To: design team. Subject: gantry welding robot workstation

A maker of dust collectors welds large filter housings and their posts by hand and can't find enough welders. It wants a gantry welding robot workstation: one six-axis arc welding arm that serves the whole floor, and two stations that clamp and turn posts. One station is loaded while the other is welded. We expect to build 20 workstations a year.

**Work**
- Housings on the floor: up to 12 m long, 5 m wide and 1.5 m high, beside the turning stations.
- Posts: 200 × 120 × 4 mm box section, 3 m long, 57 kg. Later fixtures with work may reach 1 t, centred up to 150 mm off the turning axis.
- Loading height: 0.8 to 1.3 m above where the operator stands.

**Robot**
- Its mounting point travels at least 12.5 m along the hall, 6.5 m across and 1.3 m vertically, at 0.45, 0.6 and 0.25 m/s.
- Arm reach at least 1.3 m. Payload 10 kg, centred up to 100 mm ahead of the tool face and 50 mm off its axis. Tool face to ISO 9409-1-50-4-M6.
- The weight that travels across the hall may sag its support by 1 mm at most. Seams repeat within 0.5 mm.

**Site**
- Floor area 23 × 13 m, 8 m clear height, 5 t crane, flat concrete.
- Indoors, two shifts, with spatter and grinding dust.
- 400 V three-phase supply. Controller and 500 A water-cooled welding source stand in their own cabinets. Wire comes in 250 kg drums, 520 mm across and 760 mm high.
- Service access at height for one fitter with tools, 150 kg, guarded to ISO 14122-3. The site supplies light curtains and arc screens.

Our shop cuts, folds, machines, grinds, welds, heat-treats and paints. Suppliers offer castings, forgings, extrusions, mouldings, printed parts, gears, electronics and standard automation parts.

## Design

**What the work asks of the structure**

About 1.3 t crosses the hall: carriage 350 kg, full wire drum 260 kg, vertical ram about 530 kg, and arm with welding gear about 140 kg. The whole portal is estimated at 7.5 t. The load cases are this weight at mid-span, a full-force stop along the hall, the arm stretched level with 10 kg, and 1 t hung off-centre in a turning station.

**Spanning the floor**

1. *Two columns, not one.* A single-column gantry with a 6.5 m boom would sag FL³/3EI = 12,800 × 6,500³ / (3 × 210,000 × 1.59 × 10⁹) = 3.5 mm, even with the beam chosen below. The limit is 1 mm. Two columns stand 9,250 mm apart on trolleys.

2. *A closed box beam, 450 × 650 mm in 12 mm plate.* Taken as simply supported, it sags FL³/48EI = 0.63 mm. The ram hangs 540 mm in front of the beam's middle and twists it, which lowers the ram by only about 0.04 mm. An open I-section from the same plates would have about 1/500 of the box's torsional stiffness. Twelve diaphragms keep the box square, and 200 mm hand holes open its floor.

3. *Columns 350 × 400 mm in 12 mm plate.* At 3.7 m/s², with the slide close to one column, that column takes half the beam and most of the slide: about 10.4 kN, acting 3.07 m above the flared foot, or 32 kN m. The shaft's section modulus is 2.1 × 10⁶ mm³, so the stress is 15 MPa. The foot flares to 980 mm along the track, which spreads this moment over the trolley.

4. *Stations end to end.* Between the track railings lie 8,150 mm. Two plinths side by side, each 1,950 mm over its feet, would leave 4,250 mm for a 5 m housing. End to end they leave 5.9 m. At the front end of its travel, the ram comes within 0.94 m of the far end of the front post.

**Moving it**

5. *Profile rails and racks on all three slides.* Size 45 blocks hold against lift as well as load, so a stop can't tip the portal. Eight blocks share 7.5 t, on average 9.2 kN each against a 94 kN rating. Each trolley's blocks stand 2.5 m apart.

6. *A drive on each track.* With one driven side, 0.05 mm of movement over the 2.5 m block base would become 0.19 mm at the other column. Two servos are geared electronically instead.

7. *One pinion size, 72 mm, with 20:1, 16:1 and 40:1 gearboxes.*

| Slide | Needs | Has, rated / peak | Speed |
|---|---|---|---|
| Along | 7.5 kN for 1 m/s² | 10 / 28 kN, both sides | 500 mm/s |
| Across | 1.3 kN for 1 m/s² | 2.6 / 7.5 kN | 700 mm/s |
| Lift | 6.6 kN of weight | 9.7 / 20 kN | 280 mm/s |

The lift has no balancer. Its motor brake holds 16 × 40 / 0.036 = 17.8 kN, 2.7 times the weight. Peak lift puts 720 N m on a gearbox rated for 1,000 N m peak.

**The hanging arm**

8. *Links of 614 mm and 640 mm, with offsets of 155 and 200 mm.* Stretched out, the wrist centre stands 155 + 614 + √(200² + 640²) = 1,440 mm from the first axis. Hanging the arm leaves the floor free.

9. *Cycloidal reducers for the first three joints, strain wave units for the wrist.* The masses are estimates, so these loads need a test.

| Joint | Load | Drive, rated | Reducer |
|---|---|---|---|
| J1 | no weight while vertical; about 72 kg m² to swing | 620 N m | 784 N m |
| J2 | 530 N m | 620 N m | 784 N m |
| J3 | 190 N m | 230 N m | 245 N m |
| J4 | 22 N m | 60 N m | 63 N m |
| J5 | 22 N m | 32 N m | 34 N m |
| J6 | 4.9 N m | 10 N m | 16 N m |

J4 and J5 have hollow shafts, so the wrist leads run inside. Bonded sleeves keep them off the fast shafts.

**Turning the posts**

10. *A driven headstock and a self-aligning tail bearing.* An off-centre tonne needs 1,000 × 9.81 × 0.15 = 1.47 kN m. The 3 kW servo and 301:1 reducer give 2.3 kN m, and the reducer is rated at 3.1 kN m. The tail spindle sees about 4.9 kN × 53 mm where it narrows to 54 mm, or 17 MPa. The self-aligning bearing lets the tailstock's plate go unmachined. Two insulated 300 A brushes return the 500 A past the bearings.

**Wire, current and dust**

11. The drum rides on the carriage between chocks that reach 400 mm up, above its centre of mass. The live wire runs in an insulating conduit as far as the feeder beside the elbow.

12. Three closed cable chains carry leads, gas and water. Hoses leave the ram's side 0.5 m above its foot and loop outside to the elbow. Pleated covers keep spatter off the floor tracks and the beam's guides, and three pumps grease the blocks and pinions.

**Making twenty a year**

- Frames: S235 plate and hollow section, laser cut or sawn, then welded. Casting dies or rolling tools would never pay.
- Long seats: ground after welding and stress relief, because they outrun our mill. Each gets 0.5 mm of stock.
- Arm: base in sand-cast grey iron; turret, lower arm, elbow and fork in sand-cast A356 with 3 mm of stock on milled faces. The cores leave room for motors and cables.
- Forearm tube, wrist housing and sleeves: machined from 6061-T6 bar.
- Covers: folded DC01 sheet on the gantry and stations, flat 5052 lids on the arm. The belt cover is sintered PA12.
- Bought: rails, racks, servos, reducers, chains, pleated covers, torch, feeder, bearings and safety switches.

**Assembly and service**

1. Level the beds on their screws, splice and anchor them, then fit rails, blocks and racks.
2. Set the trolleys on their blocks, fit the drives and set each mesh by shifting the gearbox. Then dowel it.
3. Raise columns and cable riser. Lift on the beam complete with walkway and guides, about 3.3 t. Square the portal, dowel it and add the braces.
4. Join ram and carriage on the floor, and lift them on as one.
5. Build the arm from its base outward, and bolt it under the ram.
6. Add drum, chains, covers, ladder, railings and stations.

Covers unscrew, and lids in the wrist open onto the motor plugs.

**Check against the brief**

- Travel: met, 13.9 × 7.2 × 1.5 m. Speeds: met on all three slides.
- Reach: met, 1.44 m. Payload: joint torques met by calculation, though J2 and J3 have only about 17 and 21 % in hand at rated torque; tilting loads on the joint bearings are to be tested.
- Tool face and wire drum: met.
- Sag: met by calculation, 0.63 mm at mid-span. Seam repeatability: to be tested.
- Housing space: met, 5.9 m wide, with 13.9 m of travel for the 12 m length and a ram foot that stays at least 1.7 m up. The stations' brushes can't earth a housing, so a loose 120 mm² cable with a 500 A clamp must still be added to the workstation. It is to be laid from the welder beside the stations' cables and cut to length on site. Posts: met. One-tonne fixtures: turning torque and tail spindle met; the tilting load on the headstock's reducer is to be tested, and the first fixture is built for the posts only.
- Loading height: met, 1.16 m from the floor and 0.89 m from the plinth.
- Loading one station while the other is welded: not shown. The posts lie 2.35 m apart, but nothing yet keeps the arm out of the station being loaded. The controller needs safety-rated zones for portal and arm, tied to that station's light curtain.
- Floor area: met, 20.8 × 11.5 m. Height: met, 7.2 m with the ram up. Crane: met, 3.3 t. Supply: 400 V three-phase, as on site; whether 16 A feeds all drives at once must be worked out.
- Fitter's weight: not shown, even at the deck's present width. 1.5 kN at the tip of one 50 × 4 mm walkway rib gives about 140 MPa, and the walkway's own weight about 55 MPa more. S235 yields at 235 MPa, so little is left for a push on the guard rail. Ribs and root welds must be worked out for all three loads. How far the 4 mm deck gives between ribs is to be tested.
- Guarding to ISO 14122-3: missed. The outer side has a 1,100 mm rail, but on the beam side only the beam's top stands 356 mm above the deck. The railing round the near track also has no opening for the ladder. The deck needs a second such rail behind the carriage shelf's sweep; that leaves under 0.6 m to walk on, so the deck must grow wider and its ribs be worked out again. The ladder can stay: the shelf stops about 0.9 m short of it along the beam, so the new rail can start close to the beam and step out before the sweep begins. The railing needs a gate where the portal parks, with a keyed switch that keeps the drives off from the first rung on. As the railing runs only 210 mm from the rungs, the gate's leaf must also stay clear of whoever climbs.
- Two-shift life of cables, hoses and covers, and of the ram's own rails and rack, which have no cover: to be tested. The ram needs pleated covers above and below the carriage.

Other open hazards: a single motor brake holds the ram, so it must be propped before anyone works beneath it. A second, spring-applied brake on the carriage must grip a ram rail and stop the ram if motor brake, gearbox or pinion fails. It needs a sensor on the ram itself, as the motor's encoder can't see a broken pinion, and its force has yet to be worked out. So has its place, as grease lines run over both ram rails between the blocks. The carriage shelf sweeps over the walkway, so the access gate has a switch that stops the drives. As the gate closes itself behind the fitter, he must carry the key from the railing's gate, without which the drives can't start.

**Not yet safe under the ram, on the walkway or at a station being loaded**

None of the changes asked for above is in the model that follows. All of them hold up its release.

design.py (build123d, millimetres) builds the pieces and their assembly, and ends with product, the parts list, where each made piece names the folder of its shop programs. Its other words: bodies: what moves as one, the first standing still; joins: how the copies of a body hold; joints: a tree, each at 0 in the pose drawn; couples: gears, screws, belts and cables; cables: drawn only; order: each copy with the way it comes from, and how far; show: about six seconds of the product at work; stands: false if it is held, hung or bolted down; mounted: what a wall, door or bench holds; slings: cloth or cord fast to two bodies; yearly: how many are made in a year; spec: the ratings, loads, sizes and flows of such a product; drives: what moves each axis; tools: tool points with their payload; tolerances: datums, sizes and fits that matter, by piece. Part 1 of 6:

FILE: design.py
"""Gantry arc welding workstation: a travelling portal (X, Y, Z) with an inverted six-axis arm, and two positioners.

x runs along the beam and y along the floor tracks; sizes are taken from the concrete under the near column.
"""
import functools
import math
from bisect import bisect
from collections import defaultdict, namedtuple
from contextlib import contextmanager
from itertools import accumulate

from build123d import *


# ---------------------------------------------------------------- general
SPAN = 9250  # column centres
PLATE, FLANGE, SHEET = 12, 25, 2  # box walls, bolted flanges, covers
BRACKET_BEND = 8  # inside radius in 6 mm plate
EDGE_BREAK, PLATE_CORNER = 0.5, 2  # chamfer on the free cut edges of pieces too large to tumble, and radius of their free corners
GRIND = 0.5
TABLE, PAD, LEDGE = 25 - GRIND, 20 - GRIND, 30 - GRIND  # ground thicknesses
PITCH = {3: 0.5, 4: 0.7, 5: 0.8, 6: 1, 8: 1.25, 10: 1.5, 12: 1.75, 16: 2, 18: 1, 20: 2.5, 22: 1.5}
CLEAR = {3: 3.4, 4: 4.5, 5: 5.5, 6: 6.6, 8: 9, 10: 11, 12: 13.5, 16: 17.5, 20: 22}
CAP_HEAD = {3: 5.5, 4: 7, 5: 8.5, 6: 10, 8: 13, 10: 16, 12: 18, 16: 24}
HEX_HEAD = {10: (16, 6.4), 12: (18, 7.5), 16: (24, 10), 20: (30, 12.5)}  # across flats, height
WASHERS = {10: (10.5, 20, 2), 20: (21, 37, 3)}  # ISO 7089: bore, outside, thickness
PIN_GRIP, PIN_PLAY = 0.01, 0.02  # a dowel's hole is reamed under size where it holds the pin, and over size where it slips on
PIN_SLOT = 2  # beside a pilot the dowel stands in a radial slot, so that the two fits don't fight
CABLE_WAY, HOSE_WAY, LEAD_WAY = 90, 52, 36  # holes that the harness, the hoses and single leads pass

# ---------------------------------------------------------------- guides and rack drives, the same on X, Y and Z
RAIL_W, RAIL_H, RAIL_WAIST, RAIL_SINK = 45, 38, 32, 17  # profile rail 45
RAIL_PITCH = 105
RACK_PITCH, Z_RACK_PITCH = 250, 125
BLOCK_L, BLOCK_STEEL, BLOCK_W, BLOCK_BODY, BLOCK_H, BLOCK_FLANGE, BLOCK_GAP = 171, 129, 120, 86, 60, 22, 9.5
BLOCK_HOLES, BLOCK_THREAD = (80, 100), 18
RACK_H, RACK_W, RACK_HOLE, RACK_SINK = 26, 29, 14, 9  # module 3: back to pitch line, face, pitch line to screws, counterbore
PINION_D, PINION_FROM, PINION_TO = 72, 55, 82  # 24 teeth; its faces from the gearbox's
GEARBOX_D, GEARBOX_L, GEARBOX_NECK, GEARBOX_SHAFT = 130, 150, 40, 40
GEARBOX_FLANGE, GEARBOX_PCD, GEARBOX_SNOUT, GEARBOX_JOURNAL = (180, 14), 160, (90, 52), 50  # the snout's bearing stands next to the pinion
GEARBOX_PLAY = 2  # room round the snout; the mesh is set by shifting the gearbox, whose two pin holes are then reamed through into the plate
OILER, OILER_REACH = (16, 6, 10), 60  # a brush that greases the pinion: side, stud, its length
PINION_SHRINK = 0.04
X_RATIO, Y_RATIO, Z_RATIO = 20, 16, 40
TRIP, OVERRUN = 5, 20  # from the end of a range to the limit switch, and to the buffer
X_BUFFER, Y_BUFFER, Z_BUFFER = (80, 80, 12), (63, 63, 10), (80, 80, 12)  # diameter, length, stud: for 460, 310 and, with the ram's weight, 350 J at full speed
SWITCH_L, SWITCH_OUT, X_SWITCH_OUT, SWITCH_NUT, CAM_L, CAM_W, LOW_CAM, HIGH_CAM = 85, 40, 50, (24, 4), 60, 20, 16, 36
CAM_LEAD = TRIP + CAM_L / 2

Servo = namedtuple("Servo", "flange thick pilot pcd screw shaft reach length")
SERVO_3000 = Servo(130, 12, 110, 145, 8, 22, 55, 230)
SERVO_2000 = Servo(130, 12, 110, 145, 8, 22, 55, 200)
SERVO_ARM = Servo(100, 10, 95, 115, 6, 19, 45, 170)
SERVO_750 = Servo(80, 8, 70, 90, 5, 16, 35, 140)
SERVO_400 = Servo(60, 6, 50, 70, 5, 14, 30, 125)
SERVO_200 = Servo(60, 6, 50, 70, 5, 14, 30, 104)
SERVO_100 = Servo(40, 5, 30, 46, 4, 8, 25, 90)
SPIGOT, FIT = 3, 0.05  # depth of every pilot, and its play
KEYS = {8: 3, 14: 5, 16: 5, 19: 6, 22: 6, 40: 12}  # DIN 6885 width by shaft

# flange: diameter, thickness, circle, holes, screw; body: diameter, depth; output: height, diameter, circle, holes, screw, thread, dowel
Reducer = namedtuple("Reducer", "d thick pcd n screw body back out out_d out_pcd out_n out_screw out_thread pin", defaults=[None])
CYCLO_80 = Reducer(190, 24, 175, 12, 8, 160, 40, 56, 140, 92, 8, 10, 20, (8, 20))
CYCLO_25 = Reducer(150, 20, 137, 12, 6, 122, 34, 48, 104, 76, 6, 10, 20, (8, 20))
CYCLO_320 = Reducer(325, 35, 304, 12, 12, 280, 60, 85, 245, 200, 8, 16, 28, (10, 30))
WAVE_25 = Reducer(115, 9, 102, 12, 4, 90, 27.5, 21, 76, 57, 12, 4, 8)
WAVE_20 = Reducer(95, 8, 84, 12, 3, 74, 25.5, 19, 62, 46, 8, 4, 8)
WAVE_17 = Reducer(84, 7, 74, 8, 3, 64, 36, 20, 54, 40, 8, 3, 7)
Hollow = namedtuple("Hollow", "bore shaft collar pcd")  # input shaft of a hollow reducer
HOLLOW_25, HOLLOW_20, COLLAR_L = Hollow(29, 35, 42, 35.5), Hollow(21, 26, 34, 27.5), 6
CYCLO_RATIO, WRIST_RATIO, J6_RATIO, P_RATIO = 121, 80, 50, 301
Sleeve = namedtuple("Sleeve", "d bore head grip collar length")  # keeps the cables off that fast shaft
J4_SLEEVE, J5_SLEEVE, SLEEVE_COLLAR = Sleeve(25, 22, HOLLOW_25.shaft + 4, 8, 44, 82), Sleeve(18, 15, HOLLOW_20.shaft + 3, 3.5, 33, 69), 1.5
BELT_SLOT = 2  # each way, for tensioning
PULLEY_TEETH, PULLEY_D, PULLEY_RIM, PULLEY_W, PULLEY_HUB, BELT_W, BELT_T = 32, 49.8, 56, 13, 10, 9, 2  # HTD 5M

# ---------------------------------------------------------------- tracks
TRACK_FRONT = -4400
BED_L, BED_W, BED_T, BEDS = 48 * RAIL_PITCH, 860, 20, 4
TRACK_L = BEDS * BED_L
BED_WINDOW, BED_WINDOWS, BED_WINDOW_PITCH, ANCHORS = (480, 180), 7, 620, (1150, 630)  # the end stops stand between two windows
JACK_OFFSET, SPLICE, SPLICE_BOLTS = 70, (200, 100), (130, 56)  # a levelling screw stands beside each anchor, and two plates bridge each joint
EMBEDMENT = 5  # diameters of an anchor in the concrete
SITE = Pos(0, 0, EMBEDMENT * 16)  # the concrete's face, above the tips of the M16 anchors; every height here is measured from it
GAUGE, RACK_LEDGE, RAIL_LEDGE = 300, 120, 60
RAIL_SETBACK = 30
X_RANGE = (-1500, 12400)  # leaves 1700 at each end for the way cover, whose 390 pleats close to 4 each and open to 40
X_SEAT = BED_T + LEDGE
X_DRIVE = (-272, 60)  # axis of the motor
X_SWITCH = (100, 1250)  # under the rear hood
BED_END, BED_STOP, X_BUFFER_Z = (800, 240, 10), (120, 140, 40), 122
TRACK_COVER = (800, 28, 200, 25)  # width, skirt, top, depth of a pleat
TRACK_FRAME = (820, 26, 235, 740, 165)  # width, foot, top, opening's width and top
FRAME_T, FRAME_SCREW_Z, FRAME_SCREW_PITCH = 3, 218, 90
CLOTH, CUFF, TRACK_PLEATS = 1.5, 10, (30, 90)
RAILING_X, RAILING_L, RAILING_H, KNEE_H, POST_PITCH, POST_SHIFT = 510, 5100, 850, 470, 850, 225
HAND_RAIL, POST, POST_COPE, KNEE_RAIL, TOE_STRIP = (48, 3), (34, 3), 6, (24, 2.5), (80, 10)
RAILING_ANCHOR = 60  # from a post
KNEE_HOLE = KNEE_RAIL[0] + 0.2  # the knee rail is threaded through the posts
PLUG_WALL, PLUG_GRIP = 1.2, 0.3  # an end plug's wall, and the bite of its ribs in the pipe
END_RAILING, END_POSTS, FAR_RAILING_X = 1040, 780, 900
RAILING_BEND, RAILING_LEG = 96, 75  # the end railing's hand rail turns into those of the sides

# ---------------------------------------------------------------- trolleys
TROLLEY_Y, TROLLEY_L, TROLLEY_W, TROLLEY_NOSE = 200, 2800, 350, 410
DECK_L, DECK_W, DECK_Z = 1960, 460, 670
SOLE_W, SOLE_EAR, BLOCK_BASE = 440, (210, 372), 2500
SOLE_EAVE, PINION_GUARD_Z, PINION_GUARD_SCREWS = 25, 46, 120  # the sole roofs the rack, and a skirt round its ear shuts in the pinion
TROLLEY_PUMP, SOLE_GREASE = (0, -920), (0, -800)  # under the front hood
SOLE_Z = X_SEAT + BLOCK_H
SOLE_TOP = SOLE_Z + TABLE
HOOD_TOP, HOOD_FLAT, HOOD_BROW, HOOD_HEM = 688, 120, 540, 400
HOOD_SCREWS, HOOD_CLEAT, CLEAT_PITCH = [(1030, 440), (1030, 570)], (320, 40, 15), 140
MOTOR_BOX, MOTOR_BOX_Z, MOTOR_BOX_LIP, MOTOR_WINDOW = (390, 200), (140, 660), 30, (80, 180)
MOTOR_BOX_SCREWS, MOTOR_CABLE_Z, TROLLEY_CABLE = (220, 600), 570, (1270, 320)
LID_BUTTON, BUTTON_HOLE, BUTTON_NUT = (-65, 110), 22.3, (28, 6)  # IEC 60947-5-1, 22 mm

# ---------------------------------------------------------------- columns and braces
COLUMN_W, COLUMN_D, FLARE_D, FLARE_H, FLARE_BEND = 350, 400, 980, 570, 20
FOOT_W, FOOT_L, FOOT_BOLTS = 450, 1150, (408, 1080)
COLUMN_Z = DECK_Z + 2 * TABLE
BEAM_Z, HEAD, HEAD_CORNER, HEAD_BOLTS = 4030, 620, 40, 265
COLUMN_H = BEAM_Z - PAD - TABLE - COLUMN_Z
GUSSET, GUSSET_X, GUSSET_Y = (100, 300), 150, 105
COLUMN_PIN, FOOT_PIN, HEAD_PIN = (16, 40), (FOOT_BOLTS[0] / 2, 405), (200, HEAD_BOLTS)  # two to a flange, reamed when the portal stands square
BRACE, BRACE_ANGLE, BRACE_X, BRACE_PLATE, BRACE_BOLTS = (120, 5), 34, 1320, (330, 240), (270, 190)
BRACE_RUN = BRACE_X - COLUMN_W / 2 - PLATE
BRACE_Z = BEAM_Z - PLATE - BRACE_RUN * math.tan(math.radians(BRACE_ANGLE))
RISER, RISER_Y, RISER_FLANGE, RISER_BOLTS, RISER_GUSSET = (120, 5), 1040, 180, 150, (30, 125)
PANEL_ROOM, PANEL_WALL = 240, 6
PANEL, PANEL_Z, PANEL_ARM, PANEL_PLATE, PANEL_BOLTS = (330, 300, 90), 1500, 240, (90, 140), (60, 110)

# ---------------------------------------------------------------- beam and walkway
BEAM_W, BEAM_H = 450, 650
BEAM_L = SPAN + BEAM_W
HAND_HOLE, HAND_HOLES, HAND_PITCH = 200, 11, 750
BEAM_HALVES, FLOOR_SEAM = (SPAN / 2 - BEAM_L / 4, SPAN / 2 + BEAM_L / 4), (SPAN + HAND_PITCH) / 2  # plates come 6 m long, and are butt welded
DIAPHRAGM_T, DIAPHRAGM_HOLE = 10, (260, 420)
Y_RAILS, Y_PAD_L, Y_PAD_W, Y_RACK_PAD_W = (4230, 4570), 39 * RAIL_PITCH, 70, 30
Y_DRIVE, Y_STOP_Z, Y_SWITCH = (240, 4415), 4484, (-250, 4320)
Y_SEAT = -BEAM_W / 2 - PAD
OVERHANG, OUTRIGGER, OUTRIGGER_LAP = 680, (40, 3), 200
BELLOWS = (229, 335, 4140, 4720, 20)  # back and front from the beam's middle, bottom, top, depth of a pleat
BELLOWS_PLEATS, BELLOWS_SCREWS, BELLOWS_LIP = (45, 35), (4250, 4610), 24  # the frames' screws stand outside the cloth
WALK_Z, WALK_BACK, WALK_TUBE, WALK_T, WALK_RIBS, WALK_RIB_PITCH, WALK_END = 4270, 1130, (50, 4), 4, 6, 1800, 175
WALK_PAD = (120, 150, 8)  # spreads each rib's load on the web
WALK_TOP = WALK_Z + WALK_TUBE[0] + WALK_T
BEAM_CABLE = (SPAN - 380, 4430)  # where the near trolley's cables enter the beam
WALK_GUARD, WALK_POST, WALK_POSTS = 1100, (40, 3), 9  # guard rail to ISO 14122-3
POST_FOOT = (WALK_POST[0], 100, 8)  # spreads a post's moment on the thin deck
KNEE_BAR, KNEE_BAR_Z, TOE_BOARD, WALK_STOP_X = (50, 6), 580, (100, 6), -1800
GATE, GATE_TUBE, GATE_Y, GATE_BAR, GATE_PIN, GATE_SCREWS = (580, 560), 25, 946, (12, 40), 42, 400  # it opens onto the walkway; the pin's place is from the post
STOP_T, BEAM_STOP, CARRIAGE_STOP, CARRIAGE_STRIKER = 30, (64, 75, 45), (80, 80), (44, 60)  # width, height, and that of the buffer

# ---------------------------------------------------------------- ladder
LADDER_X, LADDER_Y, LADDER_W, LADDER_FOOT, LADDER_TOP = -300, 635, 550, 400, 5450
STRINGER, RUNG, RUNG_PITCH, RUNGS, FIRST_RUNG = (50, 30, 2.5), (27, 3), 290, 14, 580
HOOP_BAR, STRAP_BAR = (30, 4), (25, 4)
CAGE_REACH, CAGE_Z, HOOP_PITCH, HOOPS = 630, 2670, 540, 6
SKIRT_REACH, SKIRT_Z, STRAP_ANGLES = 535, (1895, 2600), (-80, -40, 0, 40, 80)
LUG, LUG_Z, TIE, TIE_Z, TIE_BOLTS = (125, 70, 50, 6), 480, (50, 6), 3600, (80, 150)

# ---------------------------------------------------------------- carriage
RAM_X, Y_RANGE = 7100, (-6100, 1100)
CARRIAGE_W, CARRIAGE_Z, Y_BLOCK_BASE = 700, (4090, 5260), 520
CARRIAGE_BACK = Y_SEAT - BLOCK_H
CARRIAGE_FRONT = CARRIAGE_BACK - TABLE
Z_BLOCKS, Z_GAUGE, Z_DRIVE, Z_SWITCHES, Z_STOP = (4200, 5150), 200, (-13, 4830), (4450, 5040), (-28, CARRIAGE_FRONT + 4)
EDGE_RIB, CROSS_RIB = (150, 50, 160), 110  # depth, depth at the ends, length of the taper; depth
SHELF_Z, SHELF_T, SHELF_BACK, SHELF_RIB, SHELF_RIB_X = 4944, 10, 480, (520, 210), 150
DRUM, DRUM_AT, DRUM_HOOD = (520, 760), (30, 80), (400, 220)
CHOCK = (80, 400)  # reaches above the drum's centre of mass
MAST, MAST_AT, MAST_TOP, MAST_FOOT, MAST_BOLTS = (40, 3), (-300, 130), 6790, (90, 140), (60, 110)
MAST_TURN, MAST_REACH, MAST_STAY = 30, 460, (260, 130)
CONDUIT_LOOP = (150, 450)  # radius, and drop below the ram's port: the slack for the whole Z stroke
PUMP, PUMP_AT, PUMP_BOLTS = (150, 110, 120), (-235, 400), 180
CARRIAGE_CABLE, SHELF_CABLES = (235, 4830), [(-230, 225), (110, CARRIAGE_BACK + 50)]

# ---------------------------------------------------------------- cable chains
CHAIN_H, CHAIN_LINK, CHAIN_COLLAR, CHAIN_WALL, CHAIN_END, CHAIN_END_T = 50, 100, (30, 2), 1.2, 80, 5
CHAIN_MASS = {120: 2.0, 180: 2.6}
Chain = namedtuple("Chain", "fixed moving radius width")
X_CHAIN, X_CHAIN_X, X_CHAIN_LOOP = Chain(6350, 900, 200, 180), 680, 200
TRAY, TRAYS, TRAY_GAP, GLIDE = (1850, 220, 120, 3), (4, 3), 350, (150, CHAIN_H, 3)  # past its fixed end the upper run slides on the glides
SLEEPER, SLEEPER_ANCHORS = (320, 80, 10), 276
X_CHAIN_ARM, X_CHAIN_PLATE, X_CHAIN_BOLTS = (80, 40, 6), (140, 90), (110, 60)
Y_CHAIN, Y_CHAIN_Y, Y_CHAIN_LOOP = Chain(690, 3150, (SHELF_Z - WALK_TOP - TRAY[3] - CHAIN_H) / 2, 180), 350, 3990
REST, REST_NOSE, REST_X, REST_Z = (3500, 150, 6), (100, 30), 4750, SHELF_Z - CHAIN_H - 2  # past the fixed end the upper run slides on this
REST_BRACKET, REST_BRACKETS, REST_PITCH = (190, 330, 60), 4, 1120  # reach, height, width of its leg
Z_CHAIN, Z_CHAIN_LOOP = Chain(740, 1130, 220, 120), 5840
CHAIN_BRACKET, CHAIN_BRACKET_Z = (265, 155, 6), (4560, 4810)
CABLE_ENTRY = (100, 70, 20)  # a split gland frame that grips the cables
INLET_BOX, INLET_EARS, INLET_AT, STATION_INLET = (300, 200, 160), (380, 60, 10, 344), (SPAN + 1150, 6810), 8505

# ---------------------------------------------------------------- ram
RAM, RAM_WALL, RAM_BEND, RAM_FOOT_Z, RAM_TOP, RAM_FOOT, RAM_CAP = 300, 8, 16, 3000, 7000, 320, 6
RAM_RETURN = 80  # the short leg of the shell: a deeper channel would meet the brake's ram
RAM_Z = RAM_FOOT_Z + TABLE
RAM_L = RAM_TOP - RAM_CAP - RAM_Z
RAM_BACK = CARRIAGE_FRONT - BLOCK_H
RAM_Y = RAM_BACK - RAM / 2
Z_RANGE = (-1300, 200)
Z_RAIL, Z_RACK = (2775, 5250), (1700, 5380)  # length, middle
STRIKER, STRIKER_BOLTS = (120, 80, 100), (84, 48)
RAM_WINDOW, RAM_WINDOWS, RAM_PORTS = (170, 90), (3430, 3770, 4110), (3500, 6320)
DUCT, DUCT_T, DUCT_Z, DUCT_LIP, DUCT_CABLE_Z, DUCT_TAPER = (200, 130), 3, (4400, 6800), 25, 4620, 35
DUCT_SEAM, DUCT_SCREWS = 4750, (4440, 4710, 4790, 5775, 6760)  # the part over the board comes off without the harness
RAM_STRAP, RAM_STRAP_Z, RAM_STRAP_BOLTS = (230, 70, 8), 4440, 160
RAM_CLIP, RAM_CLIP_Y, RAM_CLIP_ZS, RAM_CLIP_SCREWS = (130, 30, 8), RAM_BACK - 95, (4170, 4270), 90
CONNECTOR, CONNECTOR_Z, CONNECTOR_SCREWS = (120, 80, 60), 3300, 80
BOARD, BOARD_HOLES, BOARD_Z, BOARD_T, SPACER = (120, 80), (110, 70), 4850, 1.6, 10

# ---------------------------------------------------------------- arm
SHOULDER_H, SHOULDER_OUT, LOWER_ARM, ELBOW_OFFSET, FOREARM, HAND = 450, 155, 614, 200, 640, 100
POSE = {"J2": 14, "J3": -11, "J5": -112}  # from the upright arm with its forearm level
LIMITS = {"J1": (-170, 170), "J2": (-150, 90), "J3": (-85, 150), "J4": (-150, 150), "J5": (-135, 135), "J6": (-210, 210)}
STOCK = 3  # on cast faces that are milled
BASE_FOOT, BASE_FOOT_T, BASE_BOLTS, BASE_H, BASE_R, BASE_WALL, BASE_LID, BASE_PORT = 290, 22, 230, 215, (118, 103), 10, 30, (24, 100)
BASE_PORT_YS, PORT_BUSH = (-32, 0, 32), (18, 89, 114)  # bore, and its ends from the axis
PIN, BASE_PIN = (10, 30), (70, 128)  # dowels of gearboxes, arm base and fixtures; one of the base's two
HOLDING, BASE_HOLDING, HOLDING_BOSS = (6.6, 14, 9), (264, 140), 24  # holes that hold a casting on the mill's table: bore, counterbore, its depth
TURRET_Z = BASE_H + CYCLO_80.out - SPIGOT
TURRET_FLOOR, TURRET_WELL, TURRET_EYE = 23, 116, 40
HUB_Z = 75  # both output faces, from the arm's middle plane
J2_SEAT, J3_SEAT = HUB_Z - CYCLO_80.out, HUB_Z - CYCLO_25.out
HUB_FLOOR, CAST_WALL, CAP_T, CAP_GLAND = 93, 10, 3, 24
Hub = namedtuple("Hub", "x reducer face opening cap circle room")  # the wall round the room is thick enough to feed the cap's seat from the floor
HUBS = (Hub(0, CYCLO_80, 153, 120, 146, 133, 146), Hub(LOWER_ARM, CYCLO_25, 137, 100, 124, 112, 112))
BUMPER, BUMPER_BOSS, INNER_BOSS = (26, 26, 12, 16), 38, (30, 30)  # diameter, height, stud, depth of its thread
STOP_RING_T, HORN, HORN_TIP, HORN_TAPER = 15, 7, 6, 20  # a horn's half width at the bumper's circle
ArmStop = namedtuple("ArmStop", "reducer reach sweep lead")  # the bumper's radius and its angles at the range's ends; the horns' lead leaves one degree more
ARM_STOPS = {"J1": ArmStop(CYCLO_80, 140, [180 + limit for limit in LIMITS["J1"]], 10), "J2": ArmStop(CYCLO_80, 115, LIMITS["J2"], 12),
             "J3": ArmStop(CYCLO_25, 95, [180 - limit for limit in LIMITS["J3"][::-1]], 14.5)}
BUMPER_XS = (ARM_STOPS["J2"].reach, LOWER_ARM - ARM_STOPS["J3"].reach)
J4_SEAT, J4_BACK, J4_BELT, J4_ROOM, J4_WALL, J4_STEP = 85, 25, 85, (47, 37), 25, 138
J4_PLATE_SCREWS = [(165, 47), (165, -47), (265, 49), (265, -49)]
MOTOR_PLATE_T = 6
GROMMETS = {  # hole, bore, panel
    "Cap": (CAP_GLAND, 16, CAP_T), "Plate": (12, 9, MOTOR_PLATE_T), "Feeder": (CAP_GLAND, 18, MOTOR_PLATE_T), "Cover": (CABLE_WAY, 84, DUCT_T),
    "Bracket": (CABLE_WAY, 84, CHAIN_BRACKET[2]), "Ram": (CABLE_WAY, 84, RAM_WALL), "Wall": (CABLE_WAY, 84, PLATE), "Deck": (CABLE_WAY, 84, PLATE + WALK_T),
    "Carriage": (CABLE_WAY, 84, TABLE), "Shelf": (LEAD_WAY, 30, SHELF_T), "Sole": (LEAD_WAY, 30, TABLE),
    "Hose": (HOSE_WAY, 46, RAM_WALL), "Conduit": (HOSE_WAY, 10, RAM_WALL)}
TUBE_RECESS, TUBE_EYE = 2, J4_SLEEVE.head
TUBE_FROM = J4_SEAT + WAVE_25.out - TUBE_RECESS
TUBE_TO, TUBE_D, TUBE_BORE, TUBE_WALL, TUBE_FLANGE, TUBE_PCD, TUBE_SPIGOT = 330, 88, 72, 12, 120, 105, 79
WRIST_FACE, J5_BACK, J5_BELT, J5_ROOM, J5_FLOOR, FORK_BORE = 38, 80, 210, 92, -28, 68
J5_SEAT = WRIST_FACE + WAVE_20.out
J5_PLATE, J5_PLATE_SCREWS, J5_CABLE = (96, 84), (76, 68), 38
BELT_COVER, BELT_COVER_FROM, BELT_COVER_SCREWS = (100, 46, 2.5), 376, [(x, z) for x in (505, 590) for z in (-42, 42)]
WRIST_D, WRIST_BACK, WRIST_ROUND, WRIST_NOSE, WRIST_FLAT, WRIST_WINDOW, WRIST_SEAT, WRIST_BOTTOM = 104, 75, 25, 20, 40, 56, 32.5, 63
WRIST_LID, WRIST_LID_SCREWS, WRIST_LID_Z, PLUG_WINDOW = (106, 62), (92, 44), -13, (32, 40)  # the window's tail over the J6 plugs: width, reach
FORK_LID, FORK_WINDOW = (403, 5, -58), (50, -18)  # the same lid shuts the window over the J5 plugs
TOOL_D, TOOL_T, TOOL_PCD, TOOL_RECESS = 63, 14, 50, 31.5  # ISO 9409-1-50-4-M6
TOOL_PIN, TOOL_SINK, TOOL_THREAD = (6.01, 7), (6.2, 7), (6, 8)  # diameter and depth; the pin's hole is H7
J6_SEAT = HAND - TOOL_T - WAVE_17.out
SENSOR, TORCH_BODY, TORCH_NECK, TORCH_BEND, TORCH_ANGLE, NOZZLE, STICK_OUT = (70, 65), (36, 100), (18, 50), 80, 30, (24, 75), 15
TORCH_INLET_TURN, GUIDE_DROP = 135, 45
TORCH_LOOP = (600, 230, 70, 130)  # middle and radius, beside the wrist: 1,300 of hose for ends that part by 870 at most
FEEDER, FEEDER_X, FEEDER_EAR, FEEDER_SCREWS = (170, 220, 130), 145, (84, 92, 110), [(x, z) for x in (160, 208) for z in (50, 92)]

# outer bodies of the castings, as rows (x, y0, y1, z0, z1, fullness, parting)
TURRET_ROWS = [(TURRET_Z - STOCK, -84, 84, -84, 84, 2, 0), (295, -106, 84, -84, 80, 2.2, 0), (340, -188, 62, -72, 50, 2.8, 0),
               (395, -248, -12, -56, 30, 4.5, 0), (SHOULDER_H + 104, -SHOULDER_OUT - 104, -SHOULDER_OUT + 104, -48, 27, 6, 0)]
LOWER_ARM_ROWS = [(-92, -92, 92, 68, 158, (5, 6), 112), (120, -78, 72, 76, 156, 4, 112), (300, -62, 50, 86, 150, 3.5, 112),
                  (480, -58, 56, 80, 146, 4, 112), (LOWER_ARM + 72, -72, 72, 68, 142, (5, 6), 112)]
ELBOW_ROWS = [(-80, -80, 80, -44, 34, 6, 0), (70, -84, 58, -48, 40, 4.5, 0), (135, -89, -14, -61, 60, 5.5, 0),
              (200, -89, -21, -67, 67, 6, 0), (335, -89, -21, -64, 64, 6, 0)]
FORK_ROWS = [(TUBE_TO - STOCK, -62, 62, -62, 62, 2.1, 0), (372, -54, 85, -62, 62, 6, 0), (465, -46, 85, -62, 62, 6, 0),
             (500, -8, 85, -58, 58, 6, 0), (540, 46, 85, -55, 55, 6, 0), (FOREARM + 56, 52, 85, -56, 56, 6, 0)]

# ---------------------------------------------------------------- positioners
STATION = (7430, 1200)  # where the two plinths meet
PLINTH, PLINTH_TUBE = (1750, 5000), (260, 100, 5)
STOCK_BEARERS, PLINTH_FOOT = 340, (100, 100, BED_T)  # two cross tubes under each pedestal
PLINTH_TOP = PLINTH_TUBE[0] + PLATE
HEADSTOCK_Y, TAILSTOCK_Y = -850, -4500  # their faces, from the station's origin
PEDESTAL, PEDESTAL_H, PEDESTAL_BASE, PEDESTAL_BASE_T, PEDESTAL_BOLTS, PEDESTAL_CAP = 400, 1090, 520, 20, 470, 10
AXIS_H = PEDESTAL_H - PEDESTAL / 2
GUARD, BACK_COVER, BACK_COVER_SCREWS = (380, 100, 3), (250, 1080, 150), (330, 1000)
FACEPLATE, FACEPLATE_PCD, SPINDLE, SPINDLE_STUB, SPINDLE_L, SPINDLE_PLAY = 360, 300, 60, 54, 190, 0.04
BEARING_UNIT = (175, 143, 20, 136, 48, 76, 68)  # UCF212: side, bolts, flange, hub, hub's height, inner ring, its height
BRUSH, CARBON, BRUSH_BASE, BRUSH_SCREWS = (60, 50, 40), (40, 30), (110, 45, 8), 90
STOP_BOX, STOP_BOX_AT, STOP_BOX_SCREWS = (120, 310, 80), (170, 870), 90
CHEEK_T, CHEEK_HOLE, CHEEK_DROP, SPINE, SPINE_DROP = 20, 236, 265, (150, 120, 6), 185
FIXTURE_FROM = CYCLO_320.out - SPIGOT + FLANGE
FIXTURE_L = HEADSTOCK_Y - TAILSTOCK_Y - 2 * FIXTURE_FROM
SADDLE, SADDLES, SADDLE_PITCH, CLAMP_BAR, CLAMP_SCREWS = (300, 170, 25), 5, 680, (300, 40, 25), 260
NEST_PLAY, WORK_STOP = 4, (120, 100, 25)  # side screws push the work onto its datum, with its end on the stop, and are eased once the bars hold it
WORK = (200, 120, 4, 3000)

UP, DOWN = (Align.CENTER, Align.CENTER, Align.MIN), (Align.CENTER, Align.CENTER, Align.MAX)
WAYS = {"+X": (1, 0, 0), "-X": (-1, 0, 0), "+Y": (0, 1, 0), "-Y": (0, -1, 0), "+Z": (0, 0, 1), "-Z": (0, 0, -1)}


# ================================================================ places and patterns
def at(x=0, y=0, z=0, up="+Z", along=None):
    """A place whose own z points `up` and whose own x points `along`."""
    return Plane((x, y, z), WAYS[along or ("+Y" if "X" in up else "+X")], WAYS[up]).location


def row(count, pitch, middle=0):
    return [middle + pitch * (k - (count - 1) / 2) for k in range(count)]


def corners(width, height, x=0, y=0):
    return [(x + a * width / 2, y + b * height / 2) for a in (-1, 1) for b in (-1, 1)]


def circle(pcd, count, start=None, x=0, y=0):
    turns = [math.radians((180 / count if start is None else start) + 360 * k / count) for k in range(count)]
    return [(x + pcd / 2 * math.cos(t), y + pcd / 2 * math.sin(t)) for t in turns]


def opposite(x, y):
    return [(x, y), (-x, -y)]


def on(face, points, z=0):
    """Places at these points of a face, z above it."""
    return [face * Pos(x, y, z) for x, y in points]


def under(face, points, z=0):
    """The same, looking the other way."""
    return [face * at(x, y, z, "-Z") for x, y in points]


FLAT = Location()
RAIL_X = (-GAUGE / 2, GAUGE / 2)
RACK_X = X_DRIVE[0] + PINION_D / 2  # the pitch line
LEDGE_X = RAIL_X[0] + RAIL_LEDGE / 2 - RACK_LEDGE / 2
TRACK_Y, RAILING_Y = TRACK_FRONT + TRACK_L / 2, TRACK_FRONT + BEDS * RAILING_L / 2
BED_YS = row(BEDS, BED_L, TRACK_Y)
BED_RAIL_HOLES, BED_RACK_HOLES = row(BED_L // RAIL_PITCH, RAIL_PITCH), row(BED_L // RACK_PITCH, RACK_PITCH)
ANCHOR_HOLES = [(y, x) for y in row(5, ANCHORS[0]) for x in row(2, ANCHORS[1])]
JACK_HOLES = [(y + JACK_OFFSET, x) for y, x in ANCHOR_HOLES]
SPLICE_HOLES = [p for x in row(2, ANCHORS[1]) for p in corners(BED_L - SPLICE_BOLTS[0], SPLICE_BOLTS[1], 0, x)]
POST_XS, END_POST_XS = row(RAILING_L // POST_PITCH, POST_PITCH, POST_SHIFT), row(2, END_POSTS)
TOE_HOLES, END_TOE_HOLES = [(x - RAILING_ANCHOR, 0) for x in (*POST_XS[::2], POST_XS[-1])], opposite(END_POSTS / 2 - RAILING_ANCHOR, 0)
GEARBOX_BOLTS, GEARBOX_PINS = circle(GEARBOX_PCD, 8), circle(GEARBOX_PCD, 4, 180)[:2]
Seat = namedtuple("Seat", "face oiler")  # a gearbox's place on its plate, looking toward the pinion, and the turn of its oiler
X_GEARBOX, Y_GEARBOX, Z_GEARBOX = Seat(at(*X_DRIVE, TABLE, "-Z"), 0), Seat(at(*Y_DRIVE, TABLE, "-Z", "+Y"), 90), Seat(at(*Z_DRIVE, along="-Y"), 0)
PINION_GUARD_HOLES = [at(-SOLE_EAR[1], y, TABLE / 2, "-X") for y in row(2, PINION_GUARD_SCREWS, X_DRIVE[1])]
CLEAT_HOLES = [(x, (DECK_L + HOOD_CLEAT[1]) / 2) for x in row(3, CLEAT_PITCH)]
STOP_BOX_HOLES, PUMP_HOLES = opposite(STOP_BOX_SCREWS / 2, 0), opposite(PUMP_BOLTS / 2, 0)
X_BLOCKS = [(x, y) for x in RAIL_X for y in row(2, BLOCK_BASE, TROLLEY_Y)]
X_BLOCK_HOLES = [p for x, y in X_BLOCKS for p in corners(BLOCK_HOLES[1], BLOCK_HOLES[0], x, y)]
FRAME_HOLES = [(x, FRAME_SCREW_Z) for x in row(4, FRAME_SCREW_PITCH)]
FOOT_HOLES = [(x, y) for x in row(2, FOOT_BOLTS[0]) for y in row(5, FOOT_BOLTS[1] / 4)] + corners(FOOT_BOLTS[0] / 3, FOOT_BOLTS[1])
HEAD_ROWS = [*([(x, y) for x in (-HEAD_BOLTS, *row(3, 105), HEAD_BOLTS)] for y in row(2, 2 * HEAD_BOLTS)), [(-HEAD_BOLTS, y) for y in row(3, 155)]]
HEAD_HOLES = sum(HEAD_ROWS, [])
MOTOR_BOX_HOLES = [(y, z) for y in row(2, MOTOR_BOX[0] + MOTOR_BOX_LIP, X_DRIVE[1]) for z in MOTOR_BOX_SCREWS]
LUG_YS = row(2, LADDER_W - STRINGER[1] - 2 * (LUG[1] - 25), LADDER_Y)
Y_PAD_XS, DIAPHRAGM_XS = row(2, Y_PAD_L, SPAN / 2), row(HAND_HOLES + 1, HAND_PITCH, SPAN / 2)
Y_PAD_HOLES, Y_RACK_HOLES = row(Y_PAD_L // RAIL_PITCH, RAIL_PITCH), row(Y_PAD_L // RACK_PITCH, RACK_PITCH)
Y_BLOCKS = [(x, z) for x in row(2, Y_BLOCK_BASE) for z in Y_RAILS]
Y_BLOCK_HOLES = [p for x, z in Y_BLOCKS for p in corners(*BLOCK_HOLES, x, z)]
Z_BLOCK_AT = [(x, z) for x in row(2, Z_GAUGE) for z in Z_BLOCKS]
Z_BLOCK_HOLES = [p for x, z in Z_BLOCK_AT for p in corners(BLOCK_HOLES[1], BLOCK_HOLES[0], x, z)]
Z_RAIL_HOLES, Z_RACK_HOLES, Z_RACK_X = row(Z_RAIL[0] // RAIL_PITCH + 1, RAIL_PITCH), row(Z_RACK[0] // Z_RACK_PITCH, Z_RACK_PITCH), Z_DRIVE[0] + PINION_D / 2
Z_STOPS = (CARRIAGE_Z[0] - STOP_T, CARRIAGE_Z[1] + STOP_T)  # outer faces
STRIKER_ZS = (Z_STOPS[0] - Z_BUFFER[1] - OVERRUN - Z_RANGE[1] - STRIKER[0] / 2, Z_STOPS[1] + Z_BUFFER[1] + OVERRUN - Z_RANGE[0] + STRIKER[0] / 2)
BELLOWS_HOLES = [(-BELLOWS[1] - BELLOWS_LIP / 2, z) for z in BELLOWS_SCREWS]
RAM_CLIP_HOLES = [(y, z) for y in row(2, RAM_CLIP_SCREWS, RAM_CLIP_Y) for z in RAM_CLIP_ZS]
DUCT_HOLES = [(x, z) for x in row(2, DUCT[0] + DUCT_LIP) for z in DUCT_SCREWS]
Z_CHAIN_Y = CARRIAGE_FRONT - CHAIN_H - 2 * Z_CHAIN.radius  # outer face of the moving run
DUCT_CABLE_Y = RAM_BACK - RAM - DUCT[1] / 2
BRACKET_HOLES = corners(60, 190, Z_CHAIN_Y + CHAIN_BRACKET[0] - 55, sum(CHAIN_BRACKET_Z) / 2)
X_CHAIN_END = X_CHAIN_LOOP + X_CHAIN.moving - CHAIN_END / 2
TRAY_FLOOR, TRAY_END = SLEEPER[2] + TRAY[3], X_CHAIN_LOOP + X_CHAIN.fixed
X_CHAIN_TOP = TRAY_FLOOR + CHAIN_H + 2 * X_CHAIN.radius
X_CHAIN_HOLES = corners(*X_CHAIN_BOLTS, X_CHAIN_END, X_CHAIN_TOP + X_CHAIN_ARM[1] / 2)
RUNG_ZS = [FIRST_RUNG + k * RUNG_PITCH for k in range(RUNGS)]
HOOP_ZS = [CAGE_Z + k * HOOP_PITCH for k in range(HOOPS)]
HOOP_R = (LADDER_W + STRINGER[1]) / 2
STOCK_YS = (HEADSTOCK_Y + PEDESTAL / 2, TAILSTOCK_Y - PEDESTAL / 2)


def oiler_place(seat):
    return seat.face * Rot(0, 0, seat.oiler) * Pos(-OILER_REACH, 0, TABLE)


def chain_holes(chain, middle=0):
    return row(2, chain.width - 20, middle)


# ================================================================ features that many pieces share
def holes(places, d, depth):
    """Plain holes and bores, and threads that run through, sunk from these places."""
    with Locations(*places):
        Cylinder(d / 2, depth, align=DOWN, mode=Mode.SUBTRACT)


def blind_threads(places, d, depth):
    """Threads at their major diameter, with the tap drill's run-out below them."""
    holes(places, d, depth)
    holes(places, round(d - PITCH[d], 1), depth + 3 * PITCH[d])


def rod(d, start, end, place=FLAT, mode=Mode.ADD):
    with Locations(place * Pos(0, 0, min(start, end))):
        Cylinder(d / 2, abs(end - start), align=UP, mode=mode)


def brick(xs, ys, zs, mode=Mode.ADD):
    with Locations((sum(xs) / 2, sum(ys) / 2, sum(zs) / 2)):
        Box(abs(xs[1] - xs[0]), abs(ys[1] - ys[0]), abs(zs[1] - zs[0]), mode=mode)


def outline(*points, rounds=None):
    """A sketch through these corners; rounds gives the radius at some of them, by their number."""
    twice_area = sum(a[0] * b[1] - a[1] * b[0] for a, b in zip(points, (*points[1:], points[0])))
    with BuildSketch() as sketch:
        Polygon(*(points if twice_area > 0 else points[::-1]), align=None)
        for k, radius in (rounds or {}).items():
            fillet(sketch.vertices().sort_by_distance((*points[k], 0))[0], radius)
    return sketch.sketch


def folded(points, thickness, radius=None):
    """The section of a folded sheet: the points run along one face, and the metal lies to their left."""
    ways = [(Vector(b) - Vector(a)).normalized() for a, b in zip(points, points[1:])]
    lefts = [Vector(-w.Y, w.X) for w in ways]
    shifts = [lefts[0], *((m + n) / (1 + m.dot(n)) for m, n in zip(lefts, lefts[1:])), lefts[-1]]
    other = [(p[0] + s.X * thickness, p[1] + s.Y * thickness) for p, s in zip(points, shifts)]
    rounds, inner = {}, radius or thickness
    for k in range(1, len(points) - 1):
        turns_left = ways[k - 1].cross(ways[k]).Z > 0
        rounds[k], rounds[2 * len(points) - 1 - k] = (inner + thickness, inner) if turns_left else (inner, inner + thickness)
    return outline(*points, *other[::-1], rounds=rounds)


def turned(*points, rounds=None):
    """Revolves a profile of (radius, z) about z."""
    revolve(Plane.XZ * outline(*points, rounds=rounds), Axis.Z)


def box_section(width, height, wall):
    with BuildSketch() as sketch:
        RectangleRounded(width, height, 2 * wall)
        RectangleRounded(width - 2 * wall, height - 2 * wall, wall, mode=Mode.SUBTRACT)
    return sketch.sketch


def box_tube(width, height, wall, length):
    with BuildPart() as tube:
        extrude(box_section(width, height, wall), length)
    return tube.part


def pipe(d, wall, length):
    with BuildPart() as tube:
        with BuildSketch():
            Circle(d / 2)
            Circle(d / 2 - wall, mode=Mode.SUBTRACT)
        extrude(amount=length)
    return tube.part


def plate(width, height, thickness, *patterns, middle=(0, 0), radius=0):
    """A rectangular plate on z = 0 with patterns of through holes, each (diameter, points)."""
    with BuildPart() as part:
        with BuildSketch():
            with Locations(middle):
                if radius:
                    RectangleRounded(width, height, radius)
                else:
                    Rectangle(width, height)
        extrude(amount=thickness)
        for d, points in patterns:
            holes(on(FLAT, points, thickness), d, thickness)
    return part.part


def rim(part, way):
    """The outline of the face that lies furthest this way."""
    return part.faces().sort_by(Axis((0, 0, 0), WAYS[way]))[-1].outer_wire().edges()


BAR_ENDS = ("+X", "-X")


def deburred(blank, ways=("+Z", "-Z"), bore=False):
    """Breaks the cut edges of the flat faces that lie furthest these ways: outlines, windows, cable ways and a pipe's bore, but no holes for screws or fits."""
    free = lambda wire: bore or len(wire.edges()) > 2 or round(wire.length / math.pi, 2) == CABLE_WAY
    with BuildPart() as part:
        add(blank)
        faces = [face for way in ways for face in part.faces().group_by(Axis((0, 0, 0), WAYS[way]), tol_digits=3)[-1]]
        wires = [wire for face in faces for wire in (face.outer_wire(), *filter(free, face.inner_wires()))]
        chamfer(list(dict.fromkeys(edge for wire in wires for edge in wire.edges())), EDGE_BREAK)
    return part.part


# ================================================================ tracks and railings
def make_bed_plate():
    with BuildPart() as bed:
        with BuildSketch():
            RectangleRounded(BED_L, BED_W, PLATE_CORNER)
            with GridLocations(BED_WINDOW_PITCH, 1, BED_WINDOWS, 1):
                RectangleRounded(*BED_WINDOW, 30, mode=Mode.SUBTRACT)
        extrude(amount=BED_T)
        for d, points in ((CLEAR[16], ANCHOR_HOLES), (16, JACK_HOLES), (12, SPLICE_HOLES)):
            holes(on(FLAT, points, BED_T), d, BED_T)
        chamfer(bed.faces().filter_by(Plane.XY).edges(), EDGE_BREAK)
    return bed.part


def make_bed_splice():
    return plate(*SPLICE, PLATE, (CLEAR[12], corners(*SPLICE_BOLTS)), radius=5)


def make_rail_ledge():
    return deburred(plate(BED_L, RAIL_LEDGE, LEDGE, (12, [(y, 0) for y in BED_RAIL_HOLES])), BAR_ENDS)


def make_rack_ledge():
    return deburred(plate(BED_L, RACK_LEDGE, LEDGE, (12, [(y, LEDGE_X - RAIL_X[0]) for y in BED_RAIL_HOLES]),
                          (8, [(y, LEDGE_X - RACK_X - RACK_HOLE) for y in BED_RACK_HOLES])), BAR_ENDS)


def make_bed_end():
    return deburred(plate(*BED_END, (6, FRAME_HOLES), middle=(0, BED_END[1] / 2)))


def make_bed_stop():
    return plate(*BED_STOP, (X_BUFFER[2], [(0, X_BUFFER_Z)]), middle=(0, BED_T + BED_STOP[1] / 2))


def make_high_cam():
    return plate(CAM_L, HIGH_CAM, CAM_W, middle=(0, HIGH_CAM / 2))


def make_low_cam():
    return plate(CAM_L, LOW_CAM, CAM_W, middle=(0, LOW_CAM / 2))


def make_track_cover_frame():
    width, foot, top, opening, lintel = TRACK_FRAME
    with BuildPart() as frame:
        extrude(outline((-width / 2, foot), (-opening / 2, foot), (-opening / 2, lintel), (opening / 2, lintel), (opening / 2, foot),
                        (width / 2, foot), (width / 2, top), (-width / 2, top), rounds={2: 10, 3: 10, 6: 5, 7: 5}), FRAME_T)
        holes(on(FLAT, FRAME_HOLES, FRAME_T), CLEAR[6], FRAME_T)
    return deburred(frame.part)


def make_toe_strip():
    return deburred(plate(RAILING_L, *TOE_STRIP, (CLEAR[12], TOE_HOLES)), BAR_ENDS)


def make_end_toe_strip():
    return deburred(plate(END_RAILING, *TOE_STRIP, (CLEAR[12], END_TOE_HOLES)), BAR_ENDS)


POST_L = RAILING_H - TOE_STRIP[1] - HAND_RAIL[0] / 2 + POST_COPE


def make_railing_post():
    with BuildPart() as post:
        add(pipe(*POST, POST_L))
        holes([at(POST[0] / 2, 0, KNEE_H - TOE_STRIP[1], "+X")], KNEE_HOLE, POST[0])
        holes([at(POST[0] / 2, 0, RAILING_H - TOE_STRIP[1], "+X")], HAND_RAIL[0], POST[0])  # cope for the hand rail
    return post.part


def make_hand_rail():
    return deburred(pipe(*HAND_RAIL, RAILING_L), bore=True)


def make_knee_rail():
    return deburred(pipe(*KNEE_RAIL, RAILING_L), bore=True)


def make_end_hand_rail():
    d, wall = HAND_RAIL
    reach = RAILING_BEND + RAILING_LEG
    with BuildPart() as rail:
        with BuildLine():
            FilletPolyline((-RAILING_X, reach), (-RAILING_X, 0), (RAILING_X, 0), (RAILING_X, reach), radius=RAILING_BEND)
        with BuildSketch(Plane(at(-RAILING_X, reach, 0, "-Y"))):
            Circle(d / 2)
            Circle(d / 2 - wall, mode=Mode.SUBTRACT)
        sweep()
    return rail.part


def make_end_knee_rail():
    return deburred(pipe(*KNEE_RAIL, END_RAILING), bore=True)


def chain_tray_blank():
    length, width, height, t = TRAY
    with BuildPart() as tray:
        extrude(folded([(-width / 2, height), (-width / 2, 0), (width / 2, 0), (width / 2, height)], t), -length)
        holes([at(x, t, CHAIN_END / 2 - length, "+Y") for x in chain_holes(X_CHAIN)], CLEAR[6], t)
    return tray.part


def make_chain_tray():
    return deburred(chain_tray_blank(), ("+Z", "-Z", "+Y"))


def make_tray_sleeper():
    return deburred(plate(*SLEEPER, (CLEAR[12], [(x, 0) for x in row(2, SLEEPER_ANCHORS)]), (6, [(x, 0) for x in chain_holes(X_CHAIN)])), BAR_ENDS)


def make_chain_glide():
    return deburred(box_tube(*GLIDE, TRAY[0]))


# ================================================================ trolleys
def trolley_sole_blank():
    with BuildPart() as sole:
        with BuildSketch():
            with Locations((-SOLE_EAVE / 2, TROLLEY_Y)):
                Rectangle(SOLE_W + SOLE_EAVE, TROLLEY_L)
            with Locations((-SOLE_EAR[1] / 2, X_DRIVE[1])):
                RectangleRounded(SOLE_EAR[1], SOLE_EAR[0], 20)
        extrude(amount=TABLE)
        holes(on(FLAT, X_BLOCK_HOLES, TABLE), CLEAR[12], TABLE)
        holes(on(FLAT, [X_SWITCH], TABLE), 18, TABLE)
        holes(on(Pos(*TROLLEY_PUMP), PUMP_HOLES, TABLE), 8, TABLE)
        holes(on(FLAT, [SOLE_GREASE], TABLE), LEAD_WAY, TABLE)
        blind_threads(PINION_GUARD_HOLES, 6, 12)
        gearbox_seat(X_GEARBOX)
    return sole.part


def make_trolley_sole():
    return deburred(trolley_sole_blank())


def gearbox_seat(seat):
    holes([seat.face * Pos(0, 0, TABLE)], GEARBOX_SNOUT[0] + GEARBOX_PLAY, TABLE)
    holes(on(seat.face, GEARBOX_BOLTS, TABLE), 10, TABLE)
    holes(on(seat.face, GEARBOX_PINS, TABLE), PIN[0] - PIN_GRIP, TABLE)
    holes([oiler_place(seat)], OILER[1], TABLE)


def make_pinion_guard():
    front, rear = row(2, SOLE_EAR[0] + 1, X_DRIVE[1])
    root, tip = -SOLE_W / 2 - SOLE_EAVE - 1, -SOLE_EAR[1]
    with BuildPart() as guard:
        extrude(Pos(0, 0, PINION_GUARD_Z - SOLE_Z) * folded([(root, front), (tip, front), (tip, rear), (root, rear)], SHEET), SOLE_TOP - PINION_GUARD_Z)
        holes([place * Pos(0, 0, SHEET) for place in PINION_GUARD_HOLES], CLEAR[6], SHEET)
    return guard.part


def make_trolley_side():
    nose, deck, knee = TROLLEY_L / 2 - PLATE, DECK_L / 2, DECK_L / 2 + 2 * HOOD_FLAT
    half = [(nose, SOLE_TOP), (nose, TROLLEY_NOSE), (knee, TROLLEY_NOSE), (deck + 60, DECK_Z)]
    with BuildPart() as side:
        extrude(outline(*[(TROLLEY_Y + y, z) for y, z in half], *[(TROLLEY_Y - y, z) for y, z in half[::-1]]), PLATE)
        holes(on(FLAT, [(TROLLEY_Y + s * y, z) for y, z in HOOD_SCREWS for s in (-1, 1)] + MOTOR_BOX_HOLES, PLATE), 6, PLATE)
        holes(on(FLAT, [(y, LUG_Z) for y in LUG_YS] + X_CHAIN_HOLES, PLATE), 10, PLATE)
        holes(on(FLAT, [(X_DRIVE[1], MOTOR_CABLE_Z), TROLLEY_CABLE], PLATE), CABLE_WAY, PLATE)
    return deburred(side.part)


def make_trolley_end():
    return deburred(plate(TROLLEY_W, TROLLEY_NOSE - SOLE_TOP, PLATE, (6, FRAME_HOLES), middle=(0, (TROLLEY_NOSE + SOLE_TOP) / 2)))


def make_trolley_bulkhead():
    return plate(TROLLEY_W - 2 * PLATE, DECK_Z - SOLE_TOP, PLATE, (2 * CABLE_WAY, [(0, 0)]))

def make_trolley_deck():
    return deburred(plate(DECK_W, DECK_L, TABLE, (20, FOOT_HOLES), (COLUMN_PIN[0] - PIN_GRIP, opposite(*FOOT_PIN)), (10, corners(RISER_BOLTS, RISER_BOLTS, 0, RISER_Y)),
                          (CABLE_WAY, [(0, 0), (0, RISER_Y)]), middle=(0, TROLLEY_Y), radius=5))


HOOD_LINE = [(DECK_L / 2 + SHEET, HOOD_TOP), (DECK_L / 2 + HOOD_FLAT, HOOD_TOP), (TROLLEY_L / 2 + 1, HOOD_BROW), (TROLLEY_L / 2 + 1, HOOD_HEM)]


def hood_skin_blank():
    with BuildPart() as skin:
        extrude(folded(HOOD_LINE, SHEET), TROLLEY_W / 2 + SHEET, both=True)
        holes([at(y, HOOD_TOP + SHEET, x, "+Y") for x, y in CLEAT_HOLES], CLEAR[6], SHEET)
    return skin.part


def make_hood_skin():
    return deburred(hood_skin_blank())


def make_hood_cleat():
    return deburred(plate(*HOOD_CLEAT, (6, CLEAT_HOLES), middle=CLEAT_HOLES[1]), BAR_ENDS)


def make_hood_cheek():
    with BuildPart() as cheek:
        extrude(outline(*HOOD_LINE, (HOOD_LINE[0][0], HOOD_HEM), rounds={1: SHEET, 2: SHEET}), SHEET)
        holes(on(FLAT, HOOD_SCREWS, SHEET), CLEAR[6], SHEET)
    return deburred(cheek.part)


def hat(width, depth, lip, t=SHEET):
    """A cover's section, standing on y = 0 with its lips outward."""
    w, d = width / 2 - t, depth - t
    return folded([(-width / 2 - lip, 0), (-w, 0), (-w, d), (w, d), (w, 0), (width / 2 + lip, 0)], t)


def hat_lid(width, depth, t=SHEET):
    with BuildPart() as lid:
        extrude(outline((-width / 2, 0), (width / 2, 0), (width / 2, depth), (-width / 2, depth), rounds={2: 2 * t, 3: 2 * t}), t)
    return lid.part


def motor_box_blank():
    with BuildPart() as box:
        extrude(hat(*MOTOR_BOX, MOTOR_BOX_LIP), MOTOR_BOX_Z[1] - MOTOR_BOX_Z[0])
        holes([at(y - X_DRIVE[1], SHEET, z - MOTOR_BOX_Z[0], "+Y") for y, z in MOTOR_BOX_HOLES], CLEAR[6], SHEET)
        with BuildSketch(Plane(at(-MOTOR_BOX[0] / 2, MOTOR_WINDOW[0] - 15, MOTOR_WINDOW[1] - 20, "+X"))):
            RectangleRounded(*MOTOR_WINDOW, 8)
        extrude(amount=SHEET, mode=Mode.SUBTRACT)
    return box.part


def make_motor_box():
    return deburred(motor_box_blank(), ("-Z", "+X", "-X"))


def make_motor_box_lid():
    with BuildPart() as lid:
        add(hat_lid(*MOTOR_BOX))
        holes(on(FLAT, [LID_BUTTON], SHEET), BUTTON_HOLE, SHEET)
    return deburred(lid.part)


CHAIN_ARM_L = X_CHAIN_X + TRAY[1] / 2 - TROLLEY_W / 2 - PLATE


def make_chain_arm():
    with BuildPart() as arm:
        add(box_tube(*X_CHAIN_ARM, CHAIN_ARM_L))
        holes([at(0, -X_CHAIN_ARM[1] / 2, z, "-Y") for z in chain_holes(X_CHAIN, X_CHAIN_X - TROLLEY_W / 2 - PLATE)], 6, X_CHAIN_ARM[2])
    return deburred(arm.part)


def make_chain_arm_plate():
    return plate(*X_CHAIN_PLATE, PLATE, (CLEAR[10], corners(*X_CHAIN_BOLTS)), radius=5)


# ================================================================ columns, braces and riser
FLARE_LINE = [(FLARE_D / 2, 0), (COLUMN_D / 2, FLARE_H), (COLUMN_D / 2, COLUMN_H)]


def column_side(outside, thread, points):
    with BuildPart() as side:
        extrude(outline(*FLARE_LINE, *[(-y, z) for y, z in FLARE_LINE[::-1]], rounds={1: FLARE_BEND, 4: FLARE_BEND}), PLATE)
        chamfer(rim(side, outside).sort_by(Axis.Y)[1:-1], EDGE_BREAK)  # both ends are welded
        holes(on(FLAT, points, PLATE), thread, PLATE)
    return side.part


def make_column_outer_side():
    return column_side("-Z", 10, [(y, TIE_Z - COLUMN_Z) for y in TIE_BOLTS])


def make_column_inner_side():
    return column_side("+Z", 12, corners(BRACE_BOLTS[1], BRACE_BOLTS[0], 0, BRACE_Z - COLUMN_Z))


def make_column_face():
    slope = (Vector(FLARE_LINE[1]) - Vector(FLARE_LINE[0])).normalized()
    toe = Vector(FLARE_LINE[0]) - slope * (PLATE * slope.X / slope.Y)  # its inner edge stands on the foot; the vee takes the weld
    with BuildPart() as face:
        extrude(folded([(toe.X, toe.Y), *FLARE_LINE[1:]], PLATE, FLARE_BEND), COLUMN_W / 2 - PLATE, both=True)
    return face.part


def make_column_panel_face():
    with BuildPart() as face:
        add(make_column_face())
        holes([at(COLUMN_D / 2, z, x, "+X") for x, z in corners(*PANEL_BOLTS, 0, PANEL_Z - COLUMN_Z)], 8, PLATE)
        holes([at(COLUMN_D / 2, PANEL_Z - COLUMN_Z, 0, "+X")], LEAD_WAY, PLATE)
    return face.part


def make_column_foot():
    return deburred(plate(FOOT_W, FOOT_L, TABLE, (CLEAR[20], FOOT_HOLES), (COLUMN_PIN[0] - PIN_GRIP, opposite(*FOOT_PIN)), (CABLE_WAY, [(0, 0)]), radius=5))


def head_plate(thickness, hole):
    with BuildPart() as head:
        with BuildSketch() as square:
            Rectangle(HEAD, HEAD)
            chamfer(square.vertices(), HEAD_CORNER)
        extrude(amount=thickness)
        holes(on(FLAT, HEAD_HOLES, thickness), hole, thickness)
        holes(on(FLAT, opposite(*HEAD_PIN), thickness), COLUMN_PIN[0] - PIN_GRIP, thickness)
        holes([Pos(0, 0, thickness)], CABLE_WAY, thickness)
    return head.part


def make_column_head():
    return deburred(head_plate(TABLE, 20))


def gusset(width, height):
    with BuildPart() as part:
        extrude(outline((0, 0), (width, 0), (width, -15), (10, -height), (0, -height)), PLATE)
    return part.part


def make_column_gusset():
    return gusset(*GUSSET)


BRACE_L = BRACE_RUN / math.cos(math.radians(BRACE_ANGLE))


def make_brace():
    with BuildPart() as brace:
        extrude(Pos(0, 0, -BRACE[0] * 2) * box_section(BRACE[0], BRACE[0], BRACE[1]), BRACE_L + 4 * BRACE[0])
        split(bisect_by=Plane(Rot(0, BRACE_ANGLE, 0)), keep=Keep.TOP)
        split(bisect_by=Plane(Pos(0, 0, BRACE_L) * Rot(0, BRACE_ANGLE - 90, 0)), keep=Keep.BOTTOM)
    return brace.part


def make_brace_plate():
    return deburred(plate(*BRACE_PLATE, PLATE, (CLEAR[12], corners(*BRACE_BOLTS)), radius=5))


RISER_L = WALK_TOP - WALK_T - DECK_Z - TABLE - 2 * PLATE


def make_riser():
    return box_tube(RISER[0], RISER[0], RISER[1], RISER_L)


def make_riser_foot():
    return plate(RISER_FLANGE, RISER_FLANGE, PLATE, (CLEAR[10], corners(RISER_BOLTS, RISER_BOLTS)), (CABLE_WAY, [(0, 0)]), radius=5)


def make_riser_head():
    return plate(RISER_FLANGE, RISER_FLANGE, PLATE, (10, corners(RISER_BOLTS, RISER_BOLTS)), (CABLE_WAY, [(0, 0)]), radius=5)


def make_riser_gusset():
    return gusset(*RISER_GUSSET)


def make_panel_arm():
    return box_tube(WALK_TUBE[0], *WALK_TUBE, PANEL_ARM)


def make_panel_plate():
    return plate(*PANEL_PLATE, 8, (CLEAR[8], corners(*PANEL_BOLTS)), (LEAD_WAY, [(0, 0)]), radius=5)


# ================================================================ beam and walkway
WEB_H, BEAM_ROOM = BEAM_H - 2 * PLATE, BEAM_W - 2 * PLATE
